We need a hot-swap power supply for the new rack server: 200-240 V AC in, 12 V DC out at 125 A (1500 W), plus at least 2 A of 12 V standby. Two of them share the load, so a technician can change one while the server runs, with one hand and no tools. Releasing it should take less than 25 N of thumb force, and it must be impossible while the mains cord is plugged in. People will tug at it, so allow for a 150 N pull. We'll build 100,000 a year. It's a mid-priced product: cost matters, but not at the price of failures in the field.

The bay is fixed. It takes a case 86.4 mm wide and 38.5 high. Its bare metal roof is 40.9 to 41.5 above the case's underside, and the case has to make electrical contact with it. A stud in the roof needs a slot 5.4 wide and 9 deep in the case's leading top edge, 35 from the left side seen from the cord end. The left bay wall has two catch slots, 11.7 and 26.3 up, with their catching edges 183 behind the case's leading end; they take something 2 to 3 mm proud. The server's 64-way card-edge socket (32 a side, 2.54 pitch, 5 A a contact) takes a card 83.5 wide and 1.6 thick, standing 11 out of the case with its underside 7 above the case's. Card tip to rearmost point can be 290 mm at most, and the mass 1.2 kg. Cords are ordinary C13, with plugs up to 19 mm thick.

Air arrives at the socket end at 35 °C and must leave at the cord end, no more than 20 °C warmer. Efficiency should be 92% or better at full load. It has to meet IEC 62368-1, with reinforced insulation between mains and output, and fingers mustn't reach anything dangerous.

**Design reasoning**

**What the bay and the current settle**

At 5 A a contact, 125 A needs 25 contacts each way. I use 26, at 4.8 A each, which leaves 12 of the 64 for signals. At 200 V and 93% the input is 1500 / 0.93 / 200 = 8.1 A, so a 10 A C14 inlet is enough.

An efficiency of 92% allows 130 W of loss; I plan for 110 W. At 6 l/s the air then warms by 110 / (1.2 × 1005 × 0.006) = 15 °C. The mechanical cases are the 150 N pull, the thumb on the latch, and a roof that varies by 0.6 mm.

**Fan and cord side by side**

Both have to share the cord end. The case is 36.9 mm high inside, so a 36 mm fan would fit under the cover. With the same hub and walls its flow area is about 455 mm², against 680 mm² for a 40 mm fan (38 bore, 24 hub). I take the 40 mm fan and leave the cover open above it. Standing on the floor it would reach 40.8, only 0.1 below the lowest roof, and tolerances would jam some modules in the bay. So it sinks 0.4 mm into an opening of the floor, 36.2 mm wide, whose edges carry the rounded corners of its flanges, at the inner end too. Of the 0.5 mm above it, 0.3 is for the fan's height and 0.1 for its corner radius, which is to be 3.5 ± 0.25 mm. The length allowance pays for a 56 mm unit with two counter-rotating rotors, rated 900 Pa, because the air must pass a packed board.

The inlet stands on end. The fan, the two handle feet and the walls leave about 31 mm of width. Lying flat, the inlet's 31 mm flange would use all of it and leave nothing for a latch. Upright it takes 22 mm. The panel there is set back 32 mm from its part at the fan, and the latch pad sits beside the plug in that recess.

**Fitting the circuit under 37.7 mm**

A boost stage charges a 400 V bus, and a resonant half bridge feeds the transformer. The output is rectified by MOSFETs. Diodes dropping 0.4 V would lose 50 W at 125 A and bring efficiency down to about 91%.

The bulk capacitor is 30 mm in diameter and 50 long. Upright it is too tall. Lying on the board, whose top is at 8.6, it would reach 38.6 and hit the cover, so it sinks 2 mm into a window in the board.

Five power devices, 36 W in all, bolt to one aluminium sink over an insulating pad. Its 13 fins give 190 cm² and stand just before the fan's mouth. The 12 W bridge sits at the fins. The three devices beyond them send 18 W along a 6 × 25 mm web, which costs about 16 °C; a 3 mm web would double that.

**Carrying 125 A**

The link from the transformer's centre tap to the shunts needs about 36 mm² of copper. Six heavy board layers total some 0.56 mm, so the track would be 65 mm wide. A copper strip 2.5 × 14.5 mm on edge does it at 3.4 A/mm². It arches 8 mm above the board, over the feet of a rectifier sink. Its weak point is the tap end, where two feet carry 62.5 A each, or 7.4 A/mm² over a few millimetres. Two folded copper hoods cool the rectifiers.

**One spring that catches, releases and blocks**

A lever with a pin and a coil spring would need three pieces in a crowded corner. One hardened stainless leaf, 1 mm thick and 15.6 wide, does the job. It is riveted inside the left wall, with two hooks that stand 2.5 mm out through windows. Ramps of about 20° push them in on insertion, and square backs hold at 183 mm.

From the last rivet to the middle of the pad is 68.6 mm. Bending the leaf until the hooks are flush takes about 15 N (δ = Fa²(3L − a)/6EI, a = 39.5 mm), plus its preload. The panel's edge stops it after 4.6 mm, at about 610 MPa beside the rivet hole before preload. Spring-hard 420 steel yields at about 1300 MPa; what the preload and the peak at the hole's edge add is still to be worked out.

The pad must move about 6 mm to free the hooks. A 19 mm plug leaves it 1 mm and a 16 mm plug 2.5 mm, so the cord has to come out first.

**A handle around the fan**

The handle is a loop of glass-filled nylon, 29.5 mm deep, with a 34.6 mm opening for two fingers. Its bar is 8.6 × 4.6 mm with pockets on both faces. As a simple beam of 43 mm under 150 N it sees about 36 MPa.

The pull acts 2.8 mm above the two screws, and gussets bear on the panel 8.5 mm below them. That raises the total screw load to 150 × 11.3 / 8.5 = 199 N, about 106 N on the busier screw.

**Three pieces of sheet**

The base is a channel, the cover folds down at the socket end into the air grille, and a stepped panel carries inlet, fan and handle. The panel also ties together the two sides of the floor, which the fan's opening parts at the cord end. All are 0.8 mm galvanised steel. There is about 520 cm² of it, or 327 g; at 1.2 mm it would weigh 490 g and use up the mass allowance. The sheet is too thin for threads, so the M3 holes have drawn collars, 1.8 mm deep in all. Screw and rivet heads are countersunk to pass the bay.

Two phosphor-bronze clips under the cover reach through windows to 42.2 and press on the roof. The case can come out 0.2 mm low and a clip as much, so at 41.8 some would miss a roof at 41.5. The 0.4 mm more adds about 0.5 N to the force on each clip. Fingers cut from the cover itself would be about seven times as stiff, and their force would swing too much over the roof's range.

**Making and buying**

At 100,000 a year progressive dies pay for the sheet pieces, leaf, clips and rectifier sinks. They ask for one thickness per piece and reliefs at the bends. Handle and pad are injection moulded, with draft and even walls. The liners and thermal pad are die-cut, the bus strip is blanked, and the fan guard is bent from wire and welded. The heat sink is sawn from an extrusion and its fins are skived, since their gaps are 1.3 mm wide and 21.5 deep. The two boards are etched FR4, six copper layers in the main one and two in the control board. Fan, inlet, lamp, magnetics, semiconductors, capacitors and fasteners are bought.

**Order of assembly**

1. Bolt the power devices to the sink and solder up the board. Fit handle and lamp to the panel.
2. Rivet posts, panel and latch leaf to the base.
3. Slide the lower liner and the board in from the socket end, under the base's cover tabs, and screw the board down.
4. Drop in the inlet, connect the earth, then fit the fan and its wire guard. Connect the mains, fan and lamp leads.
5. Lay on the cover, with clips and liner already fixed, and drive eight screws. The cover's lip traps the inlet.
6. Push on the thumb pad and stick on the label.

**Check against the brief**

- Case 86.4 × 38.5, key slot 5.4 × 9 at 35, catches 11.7 and 26.3 up at 183, card edge 83.5 × 1.6, 11 out and 7 up: met, all as the bay asks.
- Roof: contact met, the fan's clearance not shown. With the tolerances at their worst the clips still reach 42.2 − 0.4 − 41.5 = 0.3 mm past the highest roof, and the fan's own tolerances leave 40.9 − 40.4 − 0.4 = 0.1 mm under the lowest. The floor's thickness, its opening's width and the play at the fan's screws must come out of that; this chain has to be worked out before release. The push-in force is to be tested.
- Length: met, 11 + 222.5 + 29.5 = 263 mm of 290.
- Mass: met, about 1.04 kg of 1.2.
- Output current: 4.8 A a contact on average. How evenly the contacts share it, and the heating at the bus strip's two busy feet, are to be tested.
- Sharing the load, and a change while the server runs: MOSFETs on the board are to cut a failed module off from the output; to be tested.
- Standby: rated 2.5 A. With the fan standing its rectifier is estimated at 136 °C of 150; to be tested.
- Efficiency: estimated 1500 / 1610 = 93%; to be tested.
- Air: 15 °C at 6 l/s. The fan moves about 14 l/s free, but the flow through the full case is to be tested.
- Thumb force: 15 N plus preload, which isn't set in the model yet and must take less than 10 N of the 25; to be tested.
- No release with the cord in, and plugs of 19 mm: met.
- No tools: met. One hand: to be tested, since the thumb needs room between the bay's left wall and the pad.
- 150 N pull: the handle's bar sees 36 MPa, against about 100 that moist PA6-GF30 bears; screw hold, panel flexing and, on a latched module, the hooks and their rivets are to be tested.
- Fingers: no opening lets the 12 mm test finger through; the charge left on the inlet's pins just after the cord comes out is to be tested. The key slot is 9 mm wide at its mouth, the latch's window leaves 4.6 mm beside the leaf, the grille's holes are 4.8 mm and the fan guard's gaps 5 to 6 mm.
- IEC 62368-1 and its reinforced insulation: to be tested. The tight spot is the bulk capacitor's live can: the longest of a lot comes within about 4 mm of output copper through air. The clearance and creepage needed there must be taken from the standard's tables, and the can or the copper moved if they fall short.
- Cost: not costed.
- Failures in the field: not shown; the lives of the fan and the bulk capacitor need calculating at their working temperatures.

design.py (build123d, millimetres) builds the pieces and their assembly, and ends with product, the parts list, where each made piece names the folder of its shop programs. Its other words: bodies: what moves as one, the first standing still; joins: how the copies of a body hold; joints: a tree, each at 0 in the pose drawn; stops: copies that meet at the end of a range; cables: drawn only; order: each copy with the way it comes from, and how far; show: about six seconds of the product at work; part_of: the larger machine; limbs: a latch, tab or flap that bends as part of its piece; yearly: how many are made in a year; spec: the ratings, loads, sizes and flows of such a product; tools: tool points with their payload. Part 1 of 2:

FILE: design.py
"""Hot-swap server power supply, 1500 W: 200-240 V AC in, 12 V at 125 A out."""
import math

from build123d import *

# Case. x runs from the output end to the fan, y from the latch wall across, z up from the floor's underside.
T = 0.8  # galvanised sheet, and the inside radius of its bends
W, H = 86.4, 38.5  # mates with the server maker's own bay, whose roof clears the fan and meets the earthing clips
SHORT, LONG, STEP = 190.5, 222.5, 30.5  # inlet face, fan face, and the wall between them
MID, ROOF, WALL = T / 2, H - T, 37.2  # middle of the sheet, underside of the cover, top of the side walls
RELIEF, RELIEF_DEEP = 1, 3 * T  # slots at the ends of bends
WALL_TABS = [(34, 51, 5), (137, 145, 8.5), (154, 162, 4.5), (168.5, 180.5, 8.5)]  # from, to, reach under the cover
COVER_TAB, SKIRT_Z = (79.5, 88), 30
COVER_SKIRT = (10, 163)  # inside the far wall
COVER_SCREWS = [(141, 4.5), (176.5, 4.5), (218, 36.2)]
GRILLE_SCREW, TAB_SCREW = (4.5, 30.3), (83.7, 33.5)  # x, z
GRILLE_EAR, GRILLE_EAR_TOP, LIP_H = 8.5, 34.3, 4.5  # the grille's screwed ears; the lip under the card edge
SKIRT_SCREWS = [TAB_SCREW, (159, TAB_SCREW[1])]  # in the far wall
KEY_Y, KEY_W, KEY_MOUTH, KEY_DEEP = 35, 5.4, 9, 9  # takes the keying stud in the bay's roof
SCREW_SINK, RIVET_SINK = (3.2, 5.2, 120), (2.6, 3.7, 90)  # hole, rim, cone
COLLAR_H = 1  # drawn collars, tapped M3
EAR_L, EAR_Z, EAR_GAP = 8, (2, 36.5), (10.4, 27.6)  # the panel's riveted ears
EAR_RIVETS = [(SHORT - 4.5, z) for z in (6.3, 32)]
FAR_RIVETS, FLOOR_RIVET = [(LONG - 4.5, z) for x, z in EAR_RIVETS], COVER_SCREWS[2]
FAR_GAP = (14, 22)  # between the far ears, for a handle screw's head
VENT, VENT_PITCH, VENT_GRID, VENT_Z = 4.8, 6, (13, 4), 22.6  # square openings of the grille
LABEL, LABEL_T = (26, 144.5, 34.6, 82), 0.1
FILM = 0.25  # insulating film

# Fan 40 x 56, holes of 3.5 on the standard square of 32, and its guard
FAN, FAN_L, FAN_BORE, FAN_HUB, FAN_PITCH, FAN_HOLE = 40, 56, 38, 24, 32, 3.5
FAN_SCREW, FAN_SCREW_L = 4.2, 8  # forms its own thread in the fan
FAN_CORNER, FAN_SUNK = 3.5, 0.4  # it lies in an opening of the floor, whose edges carry its flanges' rounded corners
FAN_SEAT = FAN / 2 - FAN_CORNER + math.sqrt(FAN_SUNK * (2 * FAN_CORNER - FAN_SUNK))  # half the opening's width
FAN_X, FAN_Y, FAN_Z = LONG - T, 60.5, T - FAN_SUNK + FAN / 2
FAN_FLANGES = [(0, 4.7), (19, 28.5), (51, FAN_L)]  # from the outlet face
FAN_HOLES = [(FAN_Y + a * FAN_PITCH / 2, FAN_Z + b * FAN_PITCH / 2) for a in (-1, 1) for b in (-1, 1)]
WINDOW_X, WINDOW_Y = 165, (40.2, 81.1)  # the cover is open over the fan
WIRE, RINGS, WASHER_T = 1.2, (14.5, 8.5), 1
LEG_APEX, LEG_BEND, LEG_EYE, LEG_WRAP = 5.4, 1.8, 2.8, 280  # centre-line radii; degrees round the screw
LEG_CRANK, LEG_SLOPE = 60, 0.6  # the V is cranked out from its eyes: degrees, and the straight between the two bends
LEG_RISE = 2 * LEG_BEND * (1 - math.cos(math.radians(LEG_CRANK))) + LEG_SLOPE * math.sin(math.radians(LEG_CRANK))
LEG_NECK = math.degrees(math.acos(LEG_BEND / (LEG_BEND + LEG_EYE)))
LEG_ARM = (FAN_PITCH / math.sqrt(2) - LEG_APEX - (LEG_BEND + LEG_EYE) * math.sin(math.radians(LEG_NECK))
           - 2 * LEG_BEND * math.sin(math.radians(LEG_CRANK)) - LEG_SLOPE * math.cos(math.radians(LEG_CRANK)))

# Inlet: IEC 60320 C14, standing on end
INLET_Y, INLET_Z, INLET_CUT, INLET_FLANGE, INLET_BACK = 18.6, 19.6, (19, 27), (22, 31, 3.8), 15
LAMP_AT, LAMP_HOLE = (36.2, 30.3), 5.5

# Latch
LEAF_T, LEAF_R, LEAF_W, LEAF_Z = 1, 1.5, 15.6, 19
LEAF_START, LEAF_ROOT, LEAF_CRANK, LEAF_TURN = 122, 146.5, 4, 200
LEAF_LEAN, LEAF_STOP = 1, 6.4  # degrees at which the blade comes back to the wall; y of the edge that stops it
LEAF_RIVETS = [(127, LEAF_Z - 1.5), (142, LEAF_Z + 1.5)]
HOOK_X, HOOK_PROUD, HOOK_LAND = (174.5, 183), 2.5, 1.5
PAD_X, PAD_L, PAD_T, PAD_H, PAD_RIBS = 201.6, 18, 3.8, 18.4, 9
PAD_Y = 6.2
PAD_LEAD = (4, 1.4)  # length and depth of the ramp that leads the plug past the pad
TONGUE, PAD_PLAY, PAD_EDGE_PLAY, BARB_X, BARB, BARB_RISE = 10.6, 0.1, 0.3, 205, 4, 7.5  # the leaf's end inside the pad

# Earthing clips
CLIP_T, CLIP_W, CLIP_ARM, CLIP_CREST = 0.5, 4, 9, 2.6
CLIP_TOP = 42.2  # reaches the bay's highest roof, 41.5, even when case and clip come out low
CLIP_Y, CLIP_WINDOW, CLIP_RIVET = (FAN_Y - 9, FAN_Y + 9), (149, 160), 126
CLIP_HUMP = (CLIP_WINDOW[0] - CLIP_RIVET + 0.9, CLIP_WINDOW[1] - CLIP_RIVET - 0.9)  # from the rivet
CLIP_CRANK, CLIP_DROP = (3, 5), 0.6  # the arm steps away from the cover and leans back to it

# Handle: x from the fan face, z from the middle of the loop
HANDLE_Z, HANDLE_T, HANDLE_OUT, HANDLE_Y, HANDLE_BAR = 20.8, 4.6, 29.5, (31.8, 83.6), 8.6
HANDLE_RIM, HANDLE_WEB, HANDLE_RIB, HANDLE_PILOT, HANDLE_PILOT_L, PIN_DRAFT = 1.4, 1.6, 1.2, 1.85, 9.3, 0.6
HANDLE_SCREWS = [(35.5, 18), (83.1, 18)]  # y, z; from behind the panel
HANDLE_BOSS, HANDLE_HEEL = 10.5, 9.5  # length of the screw bosses; z down to which their gussets bear on the panel

# Main board and what stands on it
BOARD_Z, BOARD_T, CARD_GAP = 7, 1.6, 1.5  # the gap keeps the case off the output's copper
BOARD_TOP = BOARD_Z + BOARD_T
BOARD_END, BOARD_NOSE = 164, (168.2, 39)  # at the fan; x and y of the part that reaches on beside it
CARD_W, CARD_OUT, FINGERS, FINGER_PITCH = 83.5, 11, 32, 2.54  # mates with the bay's 64-way card-edge socket
MOUNTS, EARTH_AT = [(8, 5.3), (7.5, 61), (97.5, 6), (95.5, 80.7), (164.3, 22.5), (160, 79.5)], (187, 35.6)
STANDOFF, EARTH_POST, LUG_L = (3, 5.5), (4, 7), 12  # thread and body of the riveted posts
STANDOFF_SINK, EARTH_SINK = (4.2, 5, 90), (5.4, 6.2, 90)  # their spigots are flared into these
FLOOR_HOLES = [(MOUNTS, STANDOFF_SINK), ([EARTH_AT], EARTH_SINK), ([FLOOR_RIVET], RIVET_SINK)]
BULK_D, BULK_L, BULK_SUNK = 30, 50, 2  # it lies in a window of the board
BULK_GAP = 3  # of the window past the can, which is live: the longest can of a lot stays clear of its end
SINK_X, SINK_Y, SINK_L, SINK_H, SINK_WEB, SINK_ROOT, SINK_HOLE_Z = 68, 44, 92.5, 25, 6, 8, 19
FIN_X, FIN_T, FIN_H, FIN_PITCH, FINS = (122, 156), 0.5, 21.5, 1.8, 13  # skived; they stand before the fan's mouth
SINK_SCREWS, SINK_TAP, SINK_DRILL = [(x, SINK_Y + SINK_WEB / 2) for x in (75, 138.4)], 5.6, 6.5
PAD_FILM, DEVICE_T, BRIDGE_T, LEAD_OUT = 0.3, 5, 3.5, 1.5  # pad under the devices; TO-247 and GBU; leads below the board
DEVICE_Y = SINK_Y - PAD_FILM - DEVICE_T / 2
TAP_Y, WINDING_PITCH = 53, 10.5  # the secondary's centre tap, and its ends on either side
BUS_X, BUS_T, BUS_H, BUS_ARCH, BUS_FOOT, BUS_HOLE = 35.5, 2.5, 14.5, 8, 3.4, 4.3
BUS_FEET = [TAP_Y + 5.4 * k for k in (-7, -6, -5, -4, -0.5, 0.5)]
COOLER_L, COOLER_W, COOLER_Z, COOLER_FOOT, COOLER_SLOT = 21, 6, (3.5, 27), 3, (3.6, 1.2)  # the rectifiers' sinks
CONTROL_X, CONTROL_Y, CONTROL_L, CONTROL_H = 100, 80, 56, 26
HEADER_Z, HEADER_REACH = 3, 4
HEADER_PINS = [3 + 2.54 * k for k in range(21) if k != 2]  # one is left out for creepage
HEADER_NETS = "HO VS LO PGND VCC HIN LIN UP DOWN +3V3P PEAK BUS_TRIP BUS_SENSE LINE_SENSE HOT RUN GATE PGND RETURN COIL"
PLACES = {  # x, y of each copy
    "Fuse": [(114, 7.2)], "Filter choke": [(119.5, 22.5), (142.5, 22.5)], "Relay": [(155.5, 23.5)], "Bridge": [(149.5, DEVICE_Y)],
    "Boost choke": [(83, 64.7)], "MOSFET": [(x, DEVICE_Y) for x in (94.5, 112, 129.5)], "Boost diode": [(77, DEVICE_Y)],
    "Bulk capacitor": [(94, 19.5)], "Resonant choke": [(108, 61)], "Main transformer": [(52, TAP_Y)],
    "Rectifier sink": [(36, TAP_Y + s * WINDING_PITCH) for s in (-1, 1)],
    "Standby transformer": [(49.5, 76.8)], "Header": [(CONTROL_X, CONTROL_Y - HEADER_REACH)]}
LEADS = {  # x, y and diameter of each lead, in the order of the pin numbers
    "Fuse": [(0, 0, 1), (-7, 0, 1)],
    "Filter choke": [(x, y, 1.2) for y in (-7.5, 7.5) for x in (-5, 5)],
    "Bridge": [(5.08 * (k - 1.5), 0, 1.3) for k in range(4)],
    "Boost choke": [(5, 9.7, 1.3), (5, -9.7, 1.3)],
    "MOSFET": [(5.45 * k, 0, 1.3) for k in (-1, 0, 1)],
    "Boost diode": [(5.45 * k, 0, 1.3) for k in (-1, 1)],
    "Bulk capacitor": [(3, 5, 1.3), (3, -5, 1.3)],
    "Resonant choke": [(0, -5, 1.3), (0, 5, 1.3)],
    "Main transformer": [(11, -6.5, 1.3), (11, 7, 1.3)] + [(-11.5, WINDING_PITCH * a + 3.2 * b, 2.2) for a in (-1, 0, 1) for b in (-1, 0, 1)],
    "Standby transformer": [(7.5, y, 0.7) for y in (-5.5, -3, 1, 5)] + [(-7.5, y, 0.7) for y in (-2.5, 2.5)],
    "Relay": [(x - 3.81, 9 - y, 1.1) for x, y in ((0, 0), (7.62, 0), (0, 10.16), (0, 17.78))],
    "Header": [(x, 0, 0.8) for x in HEADER_PINS]}
LEAD_PLAY, FUSE_L = 0.2, 20
DEVICE_X = [x for name in ("Bridge", "MOSFET", "Boost diode") for x, y in PLACES[name]]
MAINS_PADS, MAINS_HOLE, FAN_PLUG, LAMP_PLUG = [(120.5, 7.2), (127, 7.2)], 1.7, (21, 81), (33.5, 81)

UP = (Align.CENTER, Align.CENTER, Align.MIN)
DOWN = (Align.CENTER, Align.CENTER, Align.MAX)


def side(y):
    """A plane for sketching in x and z; it faces -y."""
    return Plane.XZ.offset(-y)


def span(u0, u1, v0, v1, r=0, mode=Mode.ADD):
    """A rectangle of the open sketch, between these coordinates."""
    with Locations(((u0 + u1) / 2, (v0 + v1) / 2)):
        return RectangleRounded(u1 - u0, v1 - v0, r, mode=mode) if r else Rectangle(u1 - u0, v1 - v0, mode=mode)


def outline(*corners):
    """A face through corners (u, v) or (u, v, radius)."""
    with BuildSketch() as face:
        Polygon(*[c[:2] for c in corners], align=None)
        for u, v, r in (c for c in corners if len(c) == 3):
            fillet(face.vertices().sort_by_distance((u, v))[0], r)
    return face.sketch


def bent(plane, path, width, t=T, r=T):
    """Sheet whose middle follows path, width long along the plane's normal."""
    points = [Vector(p) for p in path]
    across = [(b - a).normalized().rotate(Axis.Z, 90) for a, b in zip(points, points[1:])]
    left, right = [], []
    for point, a, b in zip(points, across[:1] + across, across + across[-1:]):
        for face, s in ((left, 1), (right, -1)):
            corner, turn = point + (a + b) * s * t / 2 / (1 + a.dot(b)), s * a.cross(b).Z
            face.append((corner.X, corner.Y, r + t * (turn < 0)) if a != b else (corner.X, corner.Y))
    with BuildPart() as strip:
        with BuildSketch(plane):
            add(outline(*right, *reversed(left)))
        extrude(amount=width)
    return strip.part


def countersink(plane, points, hole, rim, cone):
    with Locations(plane), Locations(*points):
        CounterSinkHole(hole / 2, rim / 2, T, cone)


def collar(plane, points):
    """Collars tapped M3, which stand out from the plane."""
    with Locations(plane), Locations(*points):
        Cylinder((3 + T) / 2, COLLAR_H, align=UP)
        Cylinder(1.5, 2 * COLLAR_H, mode=Mode.SUBTRACT)


def facing_far(y):
    """A plane for sketching in x and -z; it faces +y."""
    return Plane((0, y, 0), (1, 0, 0), (0, 1, 0))


def flipped(points):
    return [(u, -v) for u, v in points]


def underside(z):
    """A plane for sketching in x and -y; it faces down."""
    return Plane((0, 0, z), (1, 0, 0), (0, 0, -1))


def make_base():
    low = ROOF - RELIEF_DEEP
    with BuildPart() as base:
        add(bent(Plane.YZ, [(MID, WALL), (MID, MID), (W - MID, MID), (W - MID, WALL)], LONG))
        with BuildSketch():
            span(SHORT, LONG + 2, -2, STEP, T)
            span(FAN_X - FAN_L - 0.5, LONG + 2, FAN_Y - FAN_SEAT, FAN_Y + FAN_SEAT, T)  # the fan sinks into it
            span(-2, RELIEF_DEEP, 2 * T, W - 2 * T, MID)
        extrude(amount=H, mode=Mode.SUBTRACT)
        add(bent(side(W - 3), [(3, MID), (MID, MID), (MID, LIP_H)], W - 6))
        with BuildSketch(side(T)):
            for x0, x1, _ in WALL_TABS:
                span(x0 - RELIEF, x1 + RELIEF, low, H, MID)
            span(WALL_TABS[2][1], WALL_TABS[3][0], low, H)
            for s in (-1, 1):
                z = LEAF_Z + s * (LEAF_W / 2 - 0.8)
                span(HOOK_X[0] - 0.5, HOOK_X[1] + 0.5, z - 1.3, z + 1.3, MID)
        extrude(amount=T, mode=Mode.SUBTRACT)
        for x0, x1, reach in WALL_TABS:
            add(bent(Plane.YZ.offset(x0), [(MID, low - 1), (MID, ROOF - MID), (reach, ROOF - MID)], x1 - x0))
        with BuildSketch(side(W)):
            span(WINDOW_X - MID, LONG + 2, H - RELIEF_DEEP, H, MID)
        extrude(amount=T, mode=Mode.SUBTRACT)
        lip_x = WINDOW_X + RELIEF - MID
        add(bent(Plane.YZ.offset(lip_x), [(W - MID, low), (W - MID, H - MID), (WINDOW_Y[1], H - MID)], LONG - lip_x))
        collar(underside(ROOF - T), flipped(COVER_SCREWS[:2]))
        countersink(side(0), [GRILLE_SCREW, TAB_SCREW], *SCREW_SINK)
        countersink(side(0), LEAF_RIVETS + EAR_RIVETS, *RIVET_SINK)
        countersink(facing_far(W), flipped([GRILLE_SCREW, *SKIRT_SCREWS]), *SCREW_SINK)
        countersink(facing_far(W), flipped(FAR_RIVETS), *RIVET_SINK)
        for points, sink in FLOOR_HOLES:
            countersink(underside(0), flipped(points), *sink)
    return base.part


def make_cover():
    """Its output end is bent down as the grille."""
    near, far, mouth = KEY_Y - KEY_W / 2, KEY_Y + KEY_W / 2, (KEY_Y - KEY_MOUTH / 2, KEY_Y + KEY_MOUTH / 2)
    top, foot, start, throat = H - MID, BOARD_TOP + CARD_GAP, RELIEF_DEEP, RELIEF_DEEP + (KEY_MOUTH - KEY_W) / 2
    lip, lip_x = (INLET_Y - INLET_CUT[0] / 2 + 0.5, INLET_Y + INLET_CUT[0] / 2 - 0.5), SHORT - MID - 0.3
    with BuildPart() as cover:
        with BuildSketch(Plane.XY.offset(ROOF)):
            add(outline((start, 0, 0.6), (SHORT, 0, 0.6), (SHORT, STEP), (LONG, STEP, 1.5), (LONG, WINDOW_Y[0], 0.6),
                        (WINDOW_X - RELIEF_DEEP, WINDOW_Y[0], 0.6), (WINDOW_X - RELIEF_DEEP, W - T - RELIEF_DEEP),
                        (COVER_SKIRT[0] - RELIEF, W - T - RELIEF_DEEP, MID), (COVER_SKIRT[0] - RELIEF, W - 1), (start, W - 1),
                        (start, mouth[1]), (throat, far, 1.2), (KEY_DEEP, far, 1), (KEY_DEEP, near, 1), (throat, near, 1.2), (start, mouth[0])))
            span(lip_x + MID - RELIEF_DEEP, SHORT + 2, lip[0] - RELIEF, STEP, MID, Mode.SUBTRACT)
            span(COVER_TAB[0] - RELIEF, COVER_TAB[1] + RELIEF, -2, T + RELIEF_DEEP, MID, Mode.SUBTRACT)
            for y in CLIP_Y:
                span(*CLIP_WINDOW, y - CLIP_W / 2 - 0.3, y + CLIP_W / 2 + 0.3, MID, Mode.SUBTRACT)
        extrude(amount=T)
        add(bent(Plane.YZ.offset(COVER_TAB[0]), [(4, top), (T + MID, top), (T + MID, SKIRT_Z)], COVER_TAB[1] - COVER_TAB[0]))
        add(bent(Plane.YZ.offset(COVER_SKIRT[0]), [(W - 4, top), (W - T - MID, top), (W - T - MID, SKIRT_Z)], WINDOW_X - RELIEF_DEEP - COVER_SKIRT[0]))
        add(bent(side(lip[1]), [(SHORT - 4, top), (lip_x, top), (lip_x, INLET_Z + INLET_CUT[1] / 2 + 0.2)], lip[1] - lip[0]))  # traps the inlet
        add(bent(side(WINDOW_Y[1]), [(WINDOW_X - 4, top), (WINDOW_X - MID, top), (WINDOW_X - MID, H - 4)], WINDOW_Y[1] - WINDOW_Y[0] - 2))
        add(bent(side(W - 1), [(start, top), (MID, top), (MID, GRILLE_EAR_TOP)], W - 2))
        add(bent(Plane.XY.offset(foot), [(GRILLE_EAR, T + MID), (MID, T + MID), (MID, W - T - MID), (GRILLE_EAR, W - T - MID)], GRILLE_EAR_TOP - foot))
        with BuildSketch(Plane.YZ):
            span(*mouth, ROOF - 2.5, H + 2, 1)  # passes the head of the keying stud
            for y0, y1 in ((-2, T + RELIEF_DEEP), (W - T - RELIEF_DEEP, W + 2)):
                span(y0, y1, GRILLE_EAR_TOP, GRILLE_EAR_TOP + RELIEF, MID)
            with Locations((W / 2, VENT_Z)), GridLocations(VENT_PITCH, VENT_PITCH, *VENT_GRID):
                RectangleRounded(VENT, VENT, 0.5)
        extrude(amount=start, mode=Mode.SUBTRACT)
        collar(facing_far(2 * T), flipped([GRILLE_SCREW, TAB_SCREW]))
        collar(side(W - 2 * T), [GRILLE_SCREW, *SKIRT_SCREWS])
        countersink(Plane.XY.offset(H), COVER_SCREWS, *SCREW_SINK)
        countersink(Plane.XY.offset(H), [(CLIP_RIVET, y) for y in CLIP_Y], *RIVET_SINK)  # under the label
    return cover.part

def make_panel():
    path = [(SHORT - EAR_L, T + MID), (SHORT - MID, T + MID), (SHORT - MID, STEP + MID), (LONG - MID, STEP + MID),
            (LONG - MID, W - T - MID), (LONG - EAR_L, W - T - MID)]
    tab = (STEP + 2 * T + RELIEF, WINDOW_Y[0] - RELIEF)
    with BuildPart() as panel:
        add(bent(Plane.XY.offset(T), path, ROOF - T))
        with BuildSketch(Plane.YZ.offset(SHORT - EAR_L)):
            for y0, y1 in ((-2, T + RELIEF_DEEP), (W - T - RELIEF_DEEP, W + 2)):
                span(y0, y1, -2, EAR_Z[0], MID)
                span(y0, y1, EAR_Z[1], H + 2, MID)
            span(-2, LEAF_STOP, *EAR_GAP, 0.6)
            span(W - T - RELIEF_DEEP, W + 2, *FAR_GAP, MID)
            span(INLET_Y - INLET_CUT[0] / 2, INLET_Y + INLET_CUT[0] / 2, INLET_Z - INLET_CUT[1] / 2, H + 2, 1)
            span(tab[0] - RELIEF, tab[1] + RELIEF, ROOF - RELIEF_DEEP, H + 2, MID)
            span(tab[0] - RELIEF, tab[1] + RELIEF, -2, T + RELIEF_DEEP, MID)
        extrude(amount=LONG - SHORT + EAR_L, mode=Mode.SUBTRACT)
        with BuildSketch(Plane.YZ.offset(FAN_X)):
            with Locations((FAN_Y, FAN_Z)):
                Circle(FAN / 2 - 0.5)
            span(FAN_Y - FAN_PITCH / 2, FAN_Y + FAN_PITCH / 2, FAN_Z + 10, H)
            span(0, W, 0, T + 2.5, mode=Mode.SUBTRACT)
            span(FAN_Y + FAN / 2 - 2.5, W, 0, H, mode=Mode.SUBTRACT)  # leaves a broad post for the handle's far foot
        extrude(amount=T, mode=Mode.SUBTRACT)
        with BuildSketch(Plane.YZ.offset(FAN_X)):
            with Locations(*FAN_HOLES):
                Circle(3.9)
            span(W - 5, W - T - 0.1, FAR_GAP[0] + RELIEF, FAR_GAP[1] - RELIEF, 0.6)  # seat of the handle's far foot
        extrude(amount=T)
        for root, z in ((ROOF - 4, ROOF - MID), (T + 4, T + MID)):  # tabs to cover and floor carry the handle's near foot
            add(bent(side(tab[1]), [(LONG - MID, root), (LONG - MID, z), (LONG - EAR_L, z)], tab[1] - tab[0]))
        collar(underside(ROOF - T), flipped(COVER_SCREWS[2:]))
        with Locations(Plane.YZ.offset(LONG)):
            for points, d in ((FAN_HOLES, FAN_SCREW + 0.3), (HANDLE_SCREWS, 2.4), ([LAMP_AT], LAMP_HOLE)):
                with Locations(*points):
                    Hole(d / 2, T)
        for plane, points in ((side(T), EAR_RIVETS), (side(W - 2 * T), FAR_RIVETS), (Plane.XY.offset(2 * T), [FLOOR_RIVET])):
            with Locations(plane), Locations(*points):
                Hole(RIVET_SINK[0] / 2, T)
    return panel.part

def make_latch_leaf():
    y, edge, lean = T + LEAF_T / 2, LEAF_W / 2, math.tan(math.radians(LEAF_LEAN))
    blade = [(x, y + (SHORT - x) * lean) for x in (LEAF_ROOT + LEAF_CRANK, LEAF_TURN)]
    path = [(LEAF_START, y), (LEAF_ROOT, y), *blade, (LEAF_TURN, PAD_Y), (PAD_X + TONGUE, PAD_Y)]
    on_blade = Location((SHORT, y, 0), (0, 0, -LEAF_LEAN))
    x0, x1, tip = HOOK_X[0] - SHORT, HOOK_X[1] - SHORT, -y - HOOK_PROUD - (SHORT - HOOK_X[1]) * lean
    with BuildPart() as hook:
        add(bent(Plane.YZ.offset(x0), [(0, edge - 4), (0, edge - LEAF_T / 2), (tip, edge - LEAF_T / 2)], x1 - x0, LEAF_T, LEAF_R))
        with BuildSketch():  # a ramp of 20 degrees leads in; the square back catches the bay's wall
            Polygon((x0, -1.5 * LEAF_T), (x0, tip), (x1 - HOOK_LAND, tip), align=None)
        extrude(amount=edge, mode=Mode.SUBTRACT)
    with BuildPart() as leaf:
        add(bent(Plane.XY.offset(-edge), path, LEAF_W, LEAF_T, LEAF_R))
        with BuildSketch(Plane(on_blade * side(LEAF_T).location)):
            span(x0 - 1.3, x1 + 1.3, edge - LEAF_R - LEAF_T - 0.6, edge + 2, 0.5)
            mirror(about=Plane.XZ)
        extrude(amount=2 * LEAF_T, mode=Mode.SUBTRACT)
        add([on_blade * hook.part, on_blade * hook.part.mirror(Plane.XY)])
        with Locations(side(T)), Locations(*[(x, z - LEAF_Z) for x, z in LEAF_RIVETS]):
            Hole(RIVET_SINK[0] / 2, LEAF_T)
        with Locations((BARB_X + BARB, PAD_Y, 0)):  # lanced barb that holds the pad
            Box(BARB, LEAF_T, BARB, align=(Align.MAX, Align.CENTER, Align.CENTER), mode=Mode.SUBTRACT)
            Box(BARB, LEAF_T, BARB, (0, 0, -BARB_RISE), (Align.MAX, Align.CENTER, Align.CENTER))
    return leaf.part


def make_thumb_pad():
    with BuildPart() as pad:
        with BuildSketch(Plane.XZ):
            span(0, PAD_L, -PAD_H / 2, PAD_H / 2, 1.8)
        extrude(amount=PAD_T / 2, both=True, taper=1)
        fillet(pad.faces().filter_by(Plane.XZ).edges(), 0.6)
        with BuildSketch():
            Polygon((PAD_L - PAD_LEAD[0], PAD_T / 2), (PAD_L, PAD_T / 2 - PAD_LEAD[1]), (PAD_L, PAD_T / 2), align=None)
        extrude(amount=PAD_H, both=True, mode=Mode.SUBTRACT)
        with BuildSketch(side(-PAD_T / 2)):
            with Locations((PAD_L / 2, 0)), GridLocations(1.7, 0, PAD_RIBS, 1):
                Rectangle(1.1, PAD_H - 3)
        extrude(amount=0.3, taper=30)
        with BuildSketch(Plane.YZ):
            Rectangle(LEAF_T + PAD_PLAY, LEAF_W + PAD_EDGE_PLAY)
        extrude(amount=TONGUE + PAD_PLAY, mode=Mode.SUBTRACT)
        with BuildSketch(Plane.XZ):  # window for the barb
            span(BARB_X - PAD_X - 0.1, BARB_X - PAD_X + BARB + 0.2, -BARB / 2 - 0.3, BARB / 2 + 0.3)
        extrude(amount=-PAD_T, taper=-1, mode=Mode.SUBTRACT)
    return pad.part


def make_earth_clip():
    """The rivet is at the origin, the cover's underside at z = 0. The tail presses on the cover; the hump gives way to the bay's roof."""
    (x0, x1), low, high = CLIP_HUMP, -CLIP_T / 2, CLIP_TOP - ROOF - CLIP_T / 2
    arm = [(-4, low), (CLIP_CRANK[0], low), (CLIP_CRANK[1], low - CLIP_DROP), (x0, low)]
    crest = [((x0 + x1 + s * CLIP_CREST) / 2, high) for s in (-1, 1)]
    with BuildPart() as clip:
        add(bent(side(CLIP_ARM / 2), [*arm, *crest, (x1, low), (x1 + 3, low)], CLIP_ARM, CLIP_T, 1.2))
        with BuildSketch():
            span(-4, x0 - 3, -CLIP_ARM / 2, CLIP_ARM / 2, 1)  # arm
            span(0, x1 + 3, -CLIP_W / 2, CLIP_W / 2, 0.5)
        extrude(amount=5, both=True, mode=Mode.INTERSECT)
        Hole(RIVET_SINK[0] / 2)
    return clip.part


def make_handle():
    near, far, out, bar, half = *HANDLE_Y, HANDLE_OUT, HANDLE_BAR, HANDLE_T / 2
    middle, foot, drop = (near + far) / 2, FAN_Y + FAN / 2 - 0.3, HANDLE_SCREWS[0][1] - HANDLE_Z
    deep, step, heel = half - HANDLE_WEB / 2, 1.5, HANDLE_HEEL - HANDLE_Z
    plan = outline((-1, near), (out, near, 13), (out, far, 13), (10, far, 2), (7.5, W, 2), (-1, W), (-1, foot), (4, foot, 1),
                   (8.5, far - bar, 2), (out - bar, far - bar, 5), (out - bar, near + bar, 5), (-1, near + bar))
    with BuildSketch() as pockets:
        add(plan)
        offset(amount=-HANDLE_RIM)
        span(-2, HANDLE_RIM, 0, middle, mode=Mode.SUBTRACT)
        span(-2, 9.5, middle, W, mode=Mode.SUBTRACT)
        span(11, 11 + HANDLE_RIB, 0, middle, mode=Mode.SUBTRACT)
        with Locations((out - bar / 2, middle)), GridLocations(0, 9.2, 1, 3):
            Rectangle(bar, HANDLE_RIB, mode=Mode.SUBTRACT)
        with Locations(Location((out - 7, near + 7), -45), Location((out - 7, far - 7), 45)):
            Rectangle(14, HANDLE_RIB, mode=Mode.SUBTRACT)
    with BuildPart() as height:  # the loop, with a screw boss and its gusset under each end
        with BuildSketch(Plane.YZ):
            span(0, W + 1, -half, half)
        extrude(amount=out)
        with BuildSketch(Plane.YZ):
            for y, _ in HANDLE_SCREWS:
                add(outline((y - 3.8, 0), (y - 3.6, drop - 3, 2.5), (y + 3.6, drop - 3, 2.5), (y + 3.8, 0)))
            for y in (near + 2, HANDLE_SCREWS[1][0]):
                add(outline((y - 2, 0), (y - 1.6, heel, 0.8), (y + 1.6, heel, 0.8), (y + 2, 0)))
        extrude(amount=HANDLE_BOSS)
        with BuildSketch(side(W + 1)):
            Polygon((1.5, heel), (HANDLE_BOSS, heel), (HANDLE_BOSS, drop - 3), align=None)
        extrude(amount=W, mode=Mode.SUBTRACT)
        with BuildSketch(side(W + 1)):  # the far foot stands a little higher
            Polygon((0, 0), (7.2, 0), (7, half + step), (0, half + step), align=None)
        extrude(amount=W + 1 - far + bar)
    with BuildPart() as handle:
        extrude(plan, amount=1 - heel, both=True, taper=1)
        add(height.part, mode=Mode.INTERSECT)
        with BuildSketch(Plane.XY.offset(half)):
            add(pockets.sketch)
        extrude(amount=-deep, taper=2, mode=Mode.SUBTRACT)
        with BuildSketch(Plane.XY.offset(half + step)):
            span(HANDLE_RIM, 5.8, foot + HANDLE_RIM, W - HANDLE_RIM, 0.5)
        extrude(amount=-half - step, taper=2, mode=Mode.SUBTRACT)
        with BuildSketch(Plane.XY.offset(-half)):
            add(pockets.sketch)
            span(-2, 11 + HANDLE_RIB, 0, W, mode=Mode.SUBTRACT)
        extrude(amount=deep, taper=2, mode=Mode.SUBTRACT)
        with BuildSketch(Plane.YZ):  # pilot holes
            with Locations(*[(y, drop) for y, z in HANDLE_SCREWS]):
                Circle(HANDLE_PILOT / 2)
        extrude(amount=HANDLE_PILOT_L, taper=PIN_DRAFT, mode=Mode.SUBTRACT)
    return handle.part


def make_guard_ring(radius):
    with BuildPart() as ring:
        Torus(radius, WIRE / 2)
    return ring.part


def guard_leg_path():
    """From the apex of the V to the end of one eye."""
    with BuildLine() as path:
        apex = JernArc((0, LEG_APEX * (math.sqrt(2) - 1)), (1, 0), LEG_APEX, 45)
        arm = PolarLine(apex @ 1, LEG_ARM, 45)
    with BuildLine(Plane(arm @ 1, (1, 1, 0), (1, -1, 0))) as crank:
        down = JernArc((0, 0), (1, 0), LEG_BEND, -LEG_CRANK)
        slope = PolarLine(down @ 1, LEG_SLOPE, -LEG_CRANK)
        JernArc(slope @ 1, slope % 1, LEG_BEND, LEG_CRANK)
    with BuildLine(Plane(crank.wire().vertices().sort_by(Axis.Z)[0], (1, 1, 0), (0, 0, 1))) as eye:
        neck = JernArc((0, 0), (1, 0), LEG_BEND, -LEG_NECK)
        JernArc(neck @ 1, neck % 1, LEG_EYE, LEG_WRAP)
    return Wire([*path.edges(), *crank.edges(), *eye.edges()])


def make_guard_leg():
    path = guard_leg_path()
    with BuildPart() as leg:
        with BuildSketch(Plane(path @ 0, z_dir=path % 0)):
            Circle(WIRE / 2)
        sweep(path=path)
        mirror(about=Plane.YZ)
    return leg.part


def make_label():
    with BuildPart() as label:
        with BuildSketch():
            span(*LABEL, 1)
        extrude(amount=LABEL_T)
    return label.part


def make_lower_liner():
    with BuildPart() as liner:
        with BuildSketch() as sheet:
            span(3, BOARD_END + 1, 2, W - 2)
            span(3, BOARD_NOSE[0] + 1, 2, BOARD_NOSE[1])
            with Locations(*MOUNTS):
                Rectangle(2 * STANDOFF[1], 2 * STANDOFF[1], mode=Mode.SUBTRACT)
            fillet(sheet.vertices(), 1)
        extrude(amount=FILM)
    return liner.part


def make_upper_liner():
    near, far = CLIP_Y[0] - CLIP_ARM / 2 - 1, CLIP_Y[1] + CLIP_ARM / 2 + 1
    with BuildPart() as liner:
        with BuildSketch():
            add(outline((12, 9.5, 1), (SHORT - 4, 9.5, 1), (SHORT - 4, WINDOW_Y[0] - 1, 1), (WINDOW_X - 3, WINDOW_Y[0] - 1, 1),
                        (WINDOW_X - 3, near, 1), (CLIP_RIVET - 5, near, 1), (CLIP_RIVET - 5, far, 1),
                        (WINDOW_X - 3, far, 1), (WINDOW_X - 3, W - 3, 1), (12, W - 3, 1)))
        extrude(amount=FILM)
    return liner.part


def make_fan_isolator():
    """Closes the fan's open corners off from the inside of the case."""
    with BuildPart() as isolator:
        with BuildSketch():
            span(0, FAN_L - 3, 0, ROOF - T - 0.3, 1)
        extrude(amount=FILM)
    return isolator.part


def make_main_board():
    y0, y1 = (W - CARD_W) / 2, (W + CARD_W) / 2
    (x, y), cradle = PLACES["Bulk capacitor"][0], math.sqrt(BULK_SUNK * (BULK_D - BULK_SUNK))
    with BuildPart() as board:
        with BuildSketch():
            add(outline((-CARD_OUT, y0, 0.5), (LEAF_START - 4, y0, 1), (LEAF_START - 4, 4, 1), (BOARD_NOSE[0], 4, 1), (*BOARD_NOSE, 1),
                        (BOARD_END, BOARD_NOSE[1], 1), (BOARD_END, y1, 1), (-CARD_OUT, y1, 0.5)))
            span(x - BULK_L - BULK_GAP, x + 0.8, y - cradle, y + cradle, 0.8, Mode.SUBTRACT)
            for points, d in ((MOUNTS + SINK_SCREWS, 3.2), (MAINS_PADS, MAINS_HOLE), ([(BUS_X, y) for y in BUS_FEET], BUS_HOLE)):
                with Locations(*points):
                    Circle(d / 2, mode=Mode.SUBTRACT)
            with Locations(*PLACES["Rectifier sink"]), GridLocations(0, COOLER_W, 1, 2):
                SlotOverall(*COOLER_SLOT, mode=Mode.SUBTRACT)
            for name, leads in LEADS.items():
                for u, v, d in leads:
                    with Locations(*[(x + u, y + v) for x, y in PLACES[name]]):
                        Circle((d + LEAD_PLAY) / 2, mode=Mode.SUBTRACT)
        extrude(amount=BOARD_T)
    return board.part


def make_control_board():
    with BuildPart() as board:
        with BuildSketch():
            span(0, CONTROL_L, 0, CONTROL_H, 1)
            for x, _, d in LEADS["Header"]:
                with Locations((x, HEADER_Z)):
                    Circle((d + LEAD_PLAY) / 2, mode=Mode.SUBTRACT)
        extrude(amount=BOARD_T)
    return board.part


def make_heat_sink():
    x0, x1 = (x - SINK_X for x in FIN_X)
    with BuildPart() as sink:
        with BuildSketch():
            span(0, SINK_L, 0, SINK_WEB)
            span(x0, x1, 0, SINK_ROOT)
        extrude(amount=SINK_H)
        with BuildSketch(Plane.YZ.offset(x0)):
            for k in range(FINS):
                span(SINK_ROOT, SINK_ROOT + FIN_H, SINK_H - k * FIN_PITCH - FIN_T, SINK_H - k * FIN_PITCH)
        extrude(amount=x1 - x0)
        with Locations(*[Pos(x - SINK_X, 0, SINK_HOLE_Z) * Rot(90, 0, 0) for x in DEVICE_X],
                       *[Pos(x - SINK_X, y - SINK_Y) * Rot(180, 0, 0) for x, y in SINK_SCREWS]):
            Hole(1.5, SINK_WEB)
            Hole(1.25, SINK_DRILL)
    return sink.part


def make_rectifier_sink():
    """A hood of sheet copper, whose two feet are soldered in beside the rectifiers' drains."""
    (low, high), half, shoulder, tip = COOLER_Z, COOLER_W / 2, COOLER_FOOT / 2 + 0.5, -BOARD_T - LEAD_OUT
    x0, x1 = -shoulder - 0.5 - COOLER_L, -shoulder - 0.5
    with BuildPart() as hood:
        add(bent(Plane.YZ.offset(x0), [(-half, tip), (-half, high - MID), (half, high - MID), (half, tip)], shoulder - x0))
        with BuildSketch(Plane.XZ):
            add(outline((x0, low, 1), (-shoulder, low, 1), (-shoulder, 0), (shoulder, 0), (shoulder, BUS_ARCH - 1, 1),
                        (x1, BUS_ARCH - 1, 0.6), (x1, high), (x0, high)))
            span(-COOLER_FOOT / 2, COOLER_FOOT / 2, tip, 2, 0.6)
        extrude(amount=COOLER_W, both=True, mode=Mode.INTERSECT)
    return hood.part


def make_thermal_pad():
    with BuildPart() as pad:
        with BuildSketch():
            span(0, SINK_L, 0.5, SINK_H + 1.5, 1)
            with Locations(*[(x - SINK_X, SINK_HOLE_Z) for x in DEVICE_X]):
                Circle(1.55, mode=Mode.SUBTRACT)
        extrude(amount=PAD_FILM)
    return pad.part


def make_bus_strip():
    """Carries the centre tap over a rectifier sink's feet to the shunts. The arch is the output filter's choke."""
    shoulder = BUS_FOOT / 2 + 1
    y0, y1, y2, y3, top = BUS_FEET[0] - shoulder, BUS_FEET[3] + shoulder, BUS_FEET[4] - shoulder, BUS_FEET[5] + shoulder, BUS_ARCH + BUS_H
    with BuildPart() as strip:
        with BuildSketch():
            add(outline((y0, 0, 0.8), (y1, 0, 0.8), (y1, BUS_ARCH, 2), (y2, BUS_ARCH, 2), (y2, 0, 0.8), (y3, 0, 0.8),
                        (y3, top, 2), (y1 - BUS_ARCH, top, 2), (y0, BUS_ARCH, 2)))
            for y in BUS_FEET:
                span(y - BUS_FOOT / 2, y + BUS_FOOT / 2, -BOARD_T - LEAD_OUT, 3, 0.8)
        extrude(amount=BUS_T)
    return strip.part


# Bought parts. Those on the board stand on z = 0
def leads(name, top=2):
    for x, y, d in LEADS[name]:
        with Locations((x, y, top)):
            Cylinder(d / 2, top + BOARD_T + LEAD_OUT, align=DOWN)


def make_device(name, width, height, thick=DEVICE_T):
    """A package that is screwed to the heat sink."""
    with BuildPart() as device:
        with BuildSketch(side(DEVICE_T / 2)):
            span(-width / 2, width / 2, 4, 4 + height, 0.5)
            with Locations((0, SINK_HOLE_Z)):
                Circle(1.7, mode=Mode.SUBTRACT)
        extrude(amount=thick)
        leads(name, 5)
    return device.part


def make_filter_choke():
    """A wound ring, upright on its carrier."""
    d, thick = 23, 13
    with BuildPart() as choke:
        with BuildSketch(Plane.YZ), Locations((0, d / 2 + 0.5)):
            Circle(d / 2)
            Circle(d / 6, mode=Mode.SUBTRACT)
        extrude(amount=thick / 2, both=True)
        fillet(choke.edges().filter_by(GeomType.CIRCLE), d / 8)
        Box(thick, 18, 2, align=UP)
        leads("Filter choke")
    return choke.part


def make_boost_choke():
    """Flat wire, wound on edge and taped, between two halves of a powder core EQ32."""
    with BuildPart() as choke:
        Box(32, 22, 23, align=UP)
        with Locations((0, 0, 4.5)):
            Cylinder(13, 14, align=UP)
        leads("Boost choke")
    return choke.part


def make_wound_core(name, length, width, height):
    """A taped coil in a ferrite core, on a bobbin with pins."""
    with BuildPart() as core:
        Box(length, width, 2, align=UP)
        Box(0.6 * length, width, height, align=UP)
        with BuildSketch(Plane.XY.offset(0.2 * height)):
            RectangleRounded(length, 0.8 * width, 0.3 * width)
        extrude(amount=0.62 * height)
        leads(name)
    return core.part


def make_bulk_capacitor():
    z = BULK_D / 2 - BULK_SUNK
    with BuildPart() as can:
        with BuildSketch(Plane.YZ), Locations((0, z)):
            Circle(BULK_D / 2)
        extrude(amount=-BULK_L)
        fillet(can.edges().filter_by(GeomType.CIRCLE), 1)
        for x, y, d in LEADS["Bulk capacitor"]:
            with Locations((x / 2, y, z)):
                Box(x + d + 0.4, d + 0.4, d)
        leads("Bulk capacitor", z)
    return can.part


def make_fuse():
    """It stands on one lead; the other comes down beside it."""
    with BuildPart() as fuse:
        Cylinder(2.6, FUSE_L, align=UP)
        Cylinder(LEADS["Fuse"][0][2] / 2, BOARD_T + LEAD_OUT, align=DOWN)
    return fuse.part


def make_relay():
    with BuildPart() as relay:
        Box(10.3, 20.3, 15.8, align=UP)
        leads("Relay")
    return relay.part

def make_header():
    with BuildPart() as header:
        with BuildSketch(side(HEADER_REACH)):
            span(HEADER_PINS[0] - 1.27, HEADER_PINS[-1] + 1.27, HEADER_Z - 1.27, HEADER_Z + 1.27)
        extrude(amount=2.5)
        with BuildSketch(side(-0.5)):
            with Locations(*[(x, HEADER_Z) for x in HEADER_PINS]):
                Rectangle(0.9, 0.6)
        extrude(amount=-2.5)
        with BuildSketch(side(HEADER_REACH)):
            with Locations(*[(x, HEADER_Z) for x in HEADER_PINS]):
                Circle(LEADS["Header"][0][2] / 2)
        extrude(amount=-BOARD_T - 1)
        leads("Header", HEADER_Z)
    return header.part


def make_fan_frame():
    """The outlet face is at x = 0."""
    joint, key = 25.2, 9
    with BuildPart() as frame:
        with BuildSketch(Plane.YZ):
            Circle(FAN / 2 + 0.5)
            Rectangle(FAN, FAN, mode=Mode.INTERSECT)
        extrude(amount=-FAN_L)
        for x0, x1 in FAN_FLANGES:
            with BuildSketch(Plane.YZ.offset(-x0)):
                RectangleRounded(FAN, FAN, FAN_CORNER)
            extrude(amount=x0 - x1)
        for width, x1 in ((22, FAN_L), (27, 32)):  # flat sides of the inner stage; hooks of the outer one
            with BuildSketch(Plane.YZ.offset(-joint)):
                Rectangle(FAN, width)
                Rectangle(width, FAN)
            extrude(amount=joint - x1)
        with BuildSketch(Plane.XY.offset(FAN / 2)):  # seam between the two stages
            with BuildLine():
                Polyline((-joint, 0), (-joint, key), (-32, key), (-32, 13.5), (-joint, 13.5), (-joint, FAN / 2))
                mirror(about=Plane.XZ)
            trace(line_width=0.6)
        extrude(amount=-0.5, mode=Mode.SUBTRACT)
        with BuildSketch(Plane.YZ):
            Circle(FAN_BORE / 2)
            with GridLocations(FAN_PITCH, FAN_PITCH, 2, 2):
                Circle(FAN_HOLE / 2)
        extrude(amount=-FAN_L, mode=Mode.SUBTRACT)
        with BuildSketch(Plane.YZ.offset(-joint)):  # motor carrier and struts
            Circle(FAN_HUB / 2)
            Rectangle(FAN_BORE + 1, 1.5, 45)
            Rectangle(FAN_BORE + 1, 1.5, -45)
        extrude(amount=2.7, both=True)
    return frame.part


def make_fan_rotor(length, blades, hand):
    """Its free end is at z = 0."""
    with BuildPart() as blade:
        for r, chord in ((FAN_HUB / 2 - 2, 10), (FAN_BORE / 2, 15)):
            with BuildSketch(Plane.YZ.offset(r)):
                a, b = hand * chord / 2, length - 3
                Polygon((-a - 0.5, -3), (a - 0.5, -b), (a + 0.5, -b), (-a + 0.5, -3), align=None)
        loft()
        Cylinder(FAN_BORE / 2 - 0.5, length, align=DOWN, mode=Mode.INTERSECT)
    with BuildPart() as rotor:
        Cylinder(FAN_HUB / 2, length, align=DOWN)
        fillet(rotor.edges().sort_by(Axis.Z)[-1], 1.5)
        with PolarLocations(8.5, 12):  # balancing pockets
            Box(2.5, 2.8, 2, mode=Mode.SUBTRACT)
        Cylinder(1.5, 0.6)
        with PolarLocations(0, blades):
            add(blade.part)
    return rotor.part


INLET_PINS = [(-2, 7, 12.5), (-2, -7, 12.5), (2, 0, 15.5)]  # y, z, length: live, neutral, earth; with earth up, live is at the left
INLET_FLOOR = INLET_FLANGE[2] - 18.2

def make_inlet():
    """The back of the flange is at x = 0; the recess is the standard's 24.25 x 16.3."""
    wide, high = INLET_CUT[0] - 0.2, INLET_CUT[1] - 0.2
    with BuildPart() as inlet:
        with BuildSketch(Plane.YZ):
            RectangleRounded(*INLET_FLANGE[:2], 1.5)
        extrude(amount=INLET_FLANGE[2])
        fillet(inlet.edges().group_by(Axis.X)[-1], 0.5)
        with BuildSketch(Plane.YZ):
            RectangleRounded(wide, high, 1.2)
        extrude(amount=-INLET_BACK - 1)
        with BuildSketch(Plane.YZ.offset(-T - 0.05)):  # on three sides the panel's edge runs between this rib and the flange
            span(-wide / 2 - 1, wide / 2 + 1, -high / 2 - 1, high / 2, 1.2)
        extrude(amount=-1.5)
        with BuildSketch(Plane.YZ.offset(INLET_FLOOR)):
            y, z = 16.3 / 2, 24.25 / 2
            add(outline((-y, -z, 2), (y - 4.6, -z, 1), (y, 4.6 - z, 1), (y, z - 4.6, 1), (y - 4.6, z, 1), (-y, z, 2)))
        extrude(amount=20, mode=Mode.SUBTRACT)
        add(make_inlet_pins(), mode=Mode.SUBTRACT)
    return inlet.part


def make_inlet_pins():
    with BuildPart() as pins:
        for y, z, length in INLET_PINS:
            with BuildSketch(Plane.YZ.offset(INLET_FLOOR)):
                span(y - 2, y + 2, z - 1, z + 1)
            extrude(amount=length)
            with BuildSketch(Plane.YZ.offset(INLET_FLOOR)):  # solder tabs
                span(y - 2, y + 2, z - 0.4, z + 0.4)
            extrude(amount=-6)
    return pins.part


def turned(*profile):
    """A solid of revolution about z, from its (radius, z) profile."""
    with BuildPart() as part:
        with BuildSketch(Plane.XZ):
            Polygon(*profile, align=None)
        revolve(axis=Axis.Z)
    return part.part


def make_lamp_holder():
    r = LAMP_HOLE / 2 - 0.05
    return turned((0, -9), (r - 0.3, -9), (r - 0.3, -5), (r + 0.4, -T - 0.05), (r, -T - 0.05), (r, 0), (3.6, 0), (3.6, 0.8), (2.9, 1.5), (2.2, 1.5), (2.2, 0), (0, 0))


def make_lamp():
    with BuildPart() as lamp:
        Cylinder(2.2, 4.5, align=UP)
        fillet(lamp.edges().sort_by(Axis.Z)[-1], 2.1)
    return lamp.part


def sink_depth(hole, rim, cone):
    return (rim - hole) / 2 / math.tan(math.radians(cone / 2))


def make_flush_screw():
    with BuildPart() as screw:
        add(turned((0, 0), (0, -4), (1.5, -4), (1.5, -sink_depth(3, *SCREW_SINK[1:])), (SCREW_SINK[1] / 2, 0)))
        with BuildSketch(Plane.XZ, Plane.YZ):
            Polygon((-1.5, 0), (-0.5, -1.3), (0.5, -1.3), (1.5, 0), align=None)
        extrude(amount=0.3, both=True, mode=Mode.SUBTRACT)
    return screw.part


def make_pan_screw(d, length, head, height):
    with BuildPart() as screw:
        Cylinder(head / 2, height, align=UP)
        fillet(screw.edges().sort_by(Axis.Z)[-1], height / 2)
        Cylinder(d / 2, length, align=DOWN)
        with BuildSketch(Plane.XZ, Plane.YZ):
            Polygon((-head / 3.2, height), (-0.5, 0.5), (0.5, 0.5), (head / 3.2, height), align=None)
        extrude(amount=d / 8, both=True, mode=Mode.SUBTRACT)
    return screw.part


def make_rivet(grip):
    """Countersunk and tubular, as set."""
    rim = RIVET_SINK[1] / 2
    return turned((0.95, 0), (0.95, -grip - 0.4), (rim, -grip - 0.4), (rim, -grip), (1.25, -grip), (1.25, -sink_depth(2.5, *RIVET_SINK[1:])), (rim, 0))


def make_post(thread, body, hole, rim, cone):
    """Its serrated shoulder stands on the floor; the spigot is drawn as set."""
    return turned((thread / 2, 0), (rim / 2, 0), (hole / 2, sink_depth(hole, rim, cone)), (hole / 2, T), (body / 2, T), (body / 2, BOARD_Z), (thread / 2, BOARD_Z))


def make_sleeve(bore, d, length):
    return turned((bore / 2, 0), (d / 2, 0), (d / 2, length), (bore / 2, length))


def make_earth_lug():
    with BuildPart() as lug:
        with BuildSketch():
            Circle(4)
            span(-LUG_L, 0, -1.6, 1.6)
            Circle(4.3 / 2, mode=Mode.SUBTRACT)
        extrude(amount=T)
        with BuildSketch(Plane.YZ.offset(-LUG_L)), Locations((0, 1.9)):
            Circle(1.8)
        extrude(amount=5)
    return lug.part


def at(name, piece):
    return [Pos(x, y, BOARD_TOP) * piece for x, y in PLACES[name]]


if __name__ == "__main__":
    TO_FAN, TO_OUTPUT, TO_NEAR, TO_FAR, TO_FLOOR = Rot(0, 90, 0), Rot(0, -90, 0), Rot(90, 0, 0), Rot(-90, 0, 0), Rot(180, 0, 0)
    flush, m3x6, rivet = make_flush_screw(), make_pan_screw(3, 6, 5.6, 2.4), make_rivet(2 * T)
    guard = Pos(LONG + WASHER_T + WIRE / 2 + LEG_RISE, FAN_Y, FAN_Z) * Plane.YZ.location
    on_sink = Pos(SINK_X, SINK_Y, BOARD_TOP)
    assembly = Compound(children=[
        Location() * make_base(),  # Base-1
        Location() * make_cover(),  # Cover-1
        Location() * make_panel(),  # Front panel-1
        Pos(0, 0, LEAF_Z) * make_latch_leaf(),  # Latch leaf-1
        Pos(PAD_X, PAD_Y, LEAF_Z) * make_thumb_pad(),  # Thumb pad-1
        Pos(LONG, 0, HANDLE_Z) * make_handle(),  # Handle-1
        *[Pos(CLIP_RIVET, y, ROOF) * make_earth_clip() for y in CLIP_Y],  # Earth clip
        Pos(0, 0, H) * make_label(),  # Rating label-1
        Pos(0, 0, T) * make_lower_liner(),  # Lower liner-1
        Pos(0, 0, ROOF - FILM) * make_upper_liner(),  # Upper liner-1
        Pos(FAN_X, FAN_Y, FAN_Z) * make_fan_frame(),  # Fan frame-1
        Pos(FAN_X - 1.2, FAN_Y, FAN_Z) * TO_FAN * make_fan_rotor(21, 5, 1),  # Outer fan rotor-1
        Pos(FAN_X - FAN_L + 1.2, FAN_Y, FAN_Z) * TO_OUTPUT * make_fan_rotor(26.6, 7, -1),  # Inner fan rotor-1
        *[Pos(FAN_X - FAN_L, y, T) * TO_NEAR * make_fan_isolator() for y in (FAN_Y - FAN / 2, FAN_Y + FAN / 2 + FILM)],  # Fan isolator
        *[guard * Rot(0, 0, turn) * make_guard_leg() for turn in (0, 180)],  # Guard leg
        guard * Pos(0, 0, 0.04 - WIRE) * make_guard_ring(RINGS[0]),  # Large guard ring-1
        guard * Pos(0, 0, 0.04 - WIRE) * make_guard_ring(RINGS[1]),  # Small guard ring-1
        *[Pos(LONG, y, z) * TO_FAN * make_sleeve(4.3, 8, WASHER_T) for y, z in FAN_HOLES],  # Guard washer
        *[Pos(LONG + WASHER_T + WIRE, y, z) * TO_FAN * make_pan_screw(FAN_SCREW, FAN_SCREW_L, 7, 2.4) for y, z in FAN_HOLES],  # Fan screw
        *[Pos(FAN_X, y, z) * TO_OUTPUT * make_pan_screw(2.2, 9.5, 4.2, 1.8) for y, z in HANDLE_SCREWS],  # Handle screw
        Pos(SHORT, INLET_Y, INLET_Z) * make_inlet(),  # Mains inlet-1
        Pos(SHORT, INLET_Y, INLET_Z) * make_inlet_pins(),  # Inlet pins-1
        Pos(LONG, *LAMP_AT) * TO_FAN * make_lamp_holder(),  # Lamp holder-1
        Pos(LONG, *LAMP_AT) * TO_FAN * make_lamp(),  # Status lamp-1
        *[Pos(x, y, H) * flush for x, y in COVER_SCREWS],  # Case screw
        *[Pos(x, 0, z) * TO_NEAR * flush for x, z in (GRILLE_SCREW, TAB_SCREW)],  # Case screw
        *[Pos(x, W, z) * TO_FAR * flush for x, z in (GRILLE_SCREW, *SKIRT_SCREWS)],  # Case screw
        *[Pos(x, 0, z) * TO_NEAR * rivet for x, z in EAR_RIVETS],  # Panel rivet
        *[Pos(x, W, z) * TO_FAR * rivet for x, z in FAR_RIVETS],  # Panel rivet
        Pos(*FLOOR_RIVET, 0) * TO_FLOOR * rivet,  # Panel rivet-5
        *[Pos(x, 0, z) * TO_NEAR * make_rivet(T + LEAF_T) for x, z in LEAF_RIVETS],  # Latch rivet
        *[Pos(CLIP_RIVET, y, H) * make_rivet(T + CLIP_T) for y in CLIP_Y],  # Clip rivet
        *[Pos(x, y, 0) * make_post(*STANDOFF, *STANDOFF_SINK) for x, y in MOUNTS],  # Standoff
        Pos(*EARTH_AT, 0) * make_post(*EARTH_POST, *EARTH_SINK),  # Earth post-1
        *[Pos(x, y, BOARD_TOP) * m3x6 for x, y in MOUNTS],  # Board screw
        Pos(*EARTH_AT, BOARD_Z) * make_earth_lug(),  # Earth lug-1
        Pos(*EARTH_AT, BOARD_Z + T) * make_sleeve(4.3, 8, 0.5),  # Toothed washer-1
        Pos(*EARTH_AT, BOARD_Z + T + 0.5) * make_pan_screw(4, 6, 8, 3.1),  # Earth screw-1
        Pos(0, 0, BOARD_Z) * make_main_board(),  # Main board-1
        Pos(CONTROL_X, CONTROL_Y + BOARD_T, BOARD_TOP) * TO_NEAR * make_control_board(),  # Control board-1
        on_sink * make_heat_sink(),  # Heat sink-1
        on_sink * TO_NEAR * make_thermal_pad(),  # Thermal pad-1
        *[Pos(x, y, BOARD_Z) * TO_FLOOR * m3x6 for x, y in SINK_SCREWS],  # Sink screw
        Pos(DEVICE_X[0], SINK_Y - PAD_FILM - BRIDGE_T, BOARD_TOP + SINK_HOLE_Z) * TO_NEAR * make_pan_screw(3, 8, 5.6, 2.4),  # Bridge screw-1
        *[Pos(x, SINK_Y - PAD_FILM - DEVICE_T, BOARD_TOP + SINK_HOLE_Z) * TO_NEAR * make_pan_screw(3, 10, 5.6, 2.4) for x in DEVICE_X[1:]],  # Device screw
        Pos(BUS_X - BUS_T / 2, 0, BOARD_TOP) * Plane.YZ.location * make_bus_strip(),  # Bus strip-1
        *at("Rectifier sink", make_rectifier_sink()),  # Rectifier sink
        *at("Fuse", make_fuse()),  # Fuse
        *at("Filter choke", make_filter_choke()),  # Filter choke
        *at("Bridge", make_device("Bridge", 22, 18.5, BRIDGE_T)),  # Bridge
        *at("Boost choke", make_boost_choke()),  # Boost choke
        *at("MOSFET", make_device("MOSFET", 16, 21)),  # MOSFET
        *at("Boost diode", make_device("Boost diode", 16, 21)),  # Boost diode
        *at("Bulk capacitor", make_bulk_capacitor()),  # Bulk capacitor
        *at("Resonant choke", make_wound_core("Resonant choke", 15, 18, 20)),  # Resonant choke
        *at("Main transformer", make_wound_core("Main transformer", 27, 32, 27)),  # Main transformer
        *at("Standby transformer", make_wound_core("Standby transformer", 18, 13, 17)),  # Standby transformer
        *at("Relay", make_relay()),  # Relay
        *at("Header", make_header()),  # Header
    ])


def made(folder, material, finish, **more):
    return {"folder": folder, "material": material, "finish": finish, **more}


def bought(name, material, finish, grams, **more):
    return {"bought": name, "material": material, "finish": finish, "grams": grams, **more}
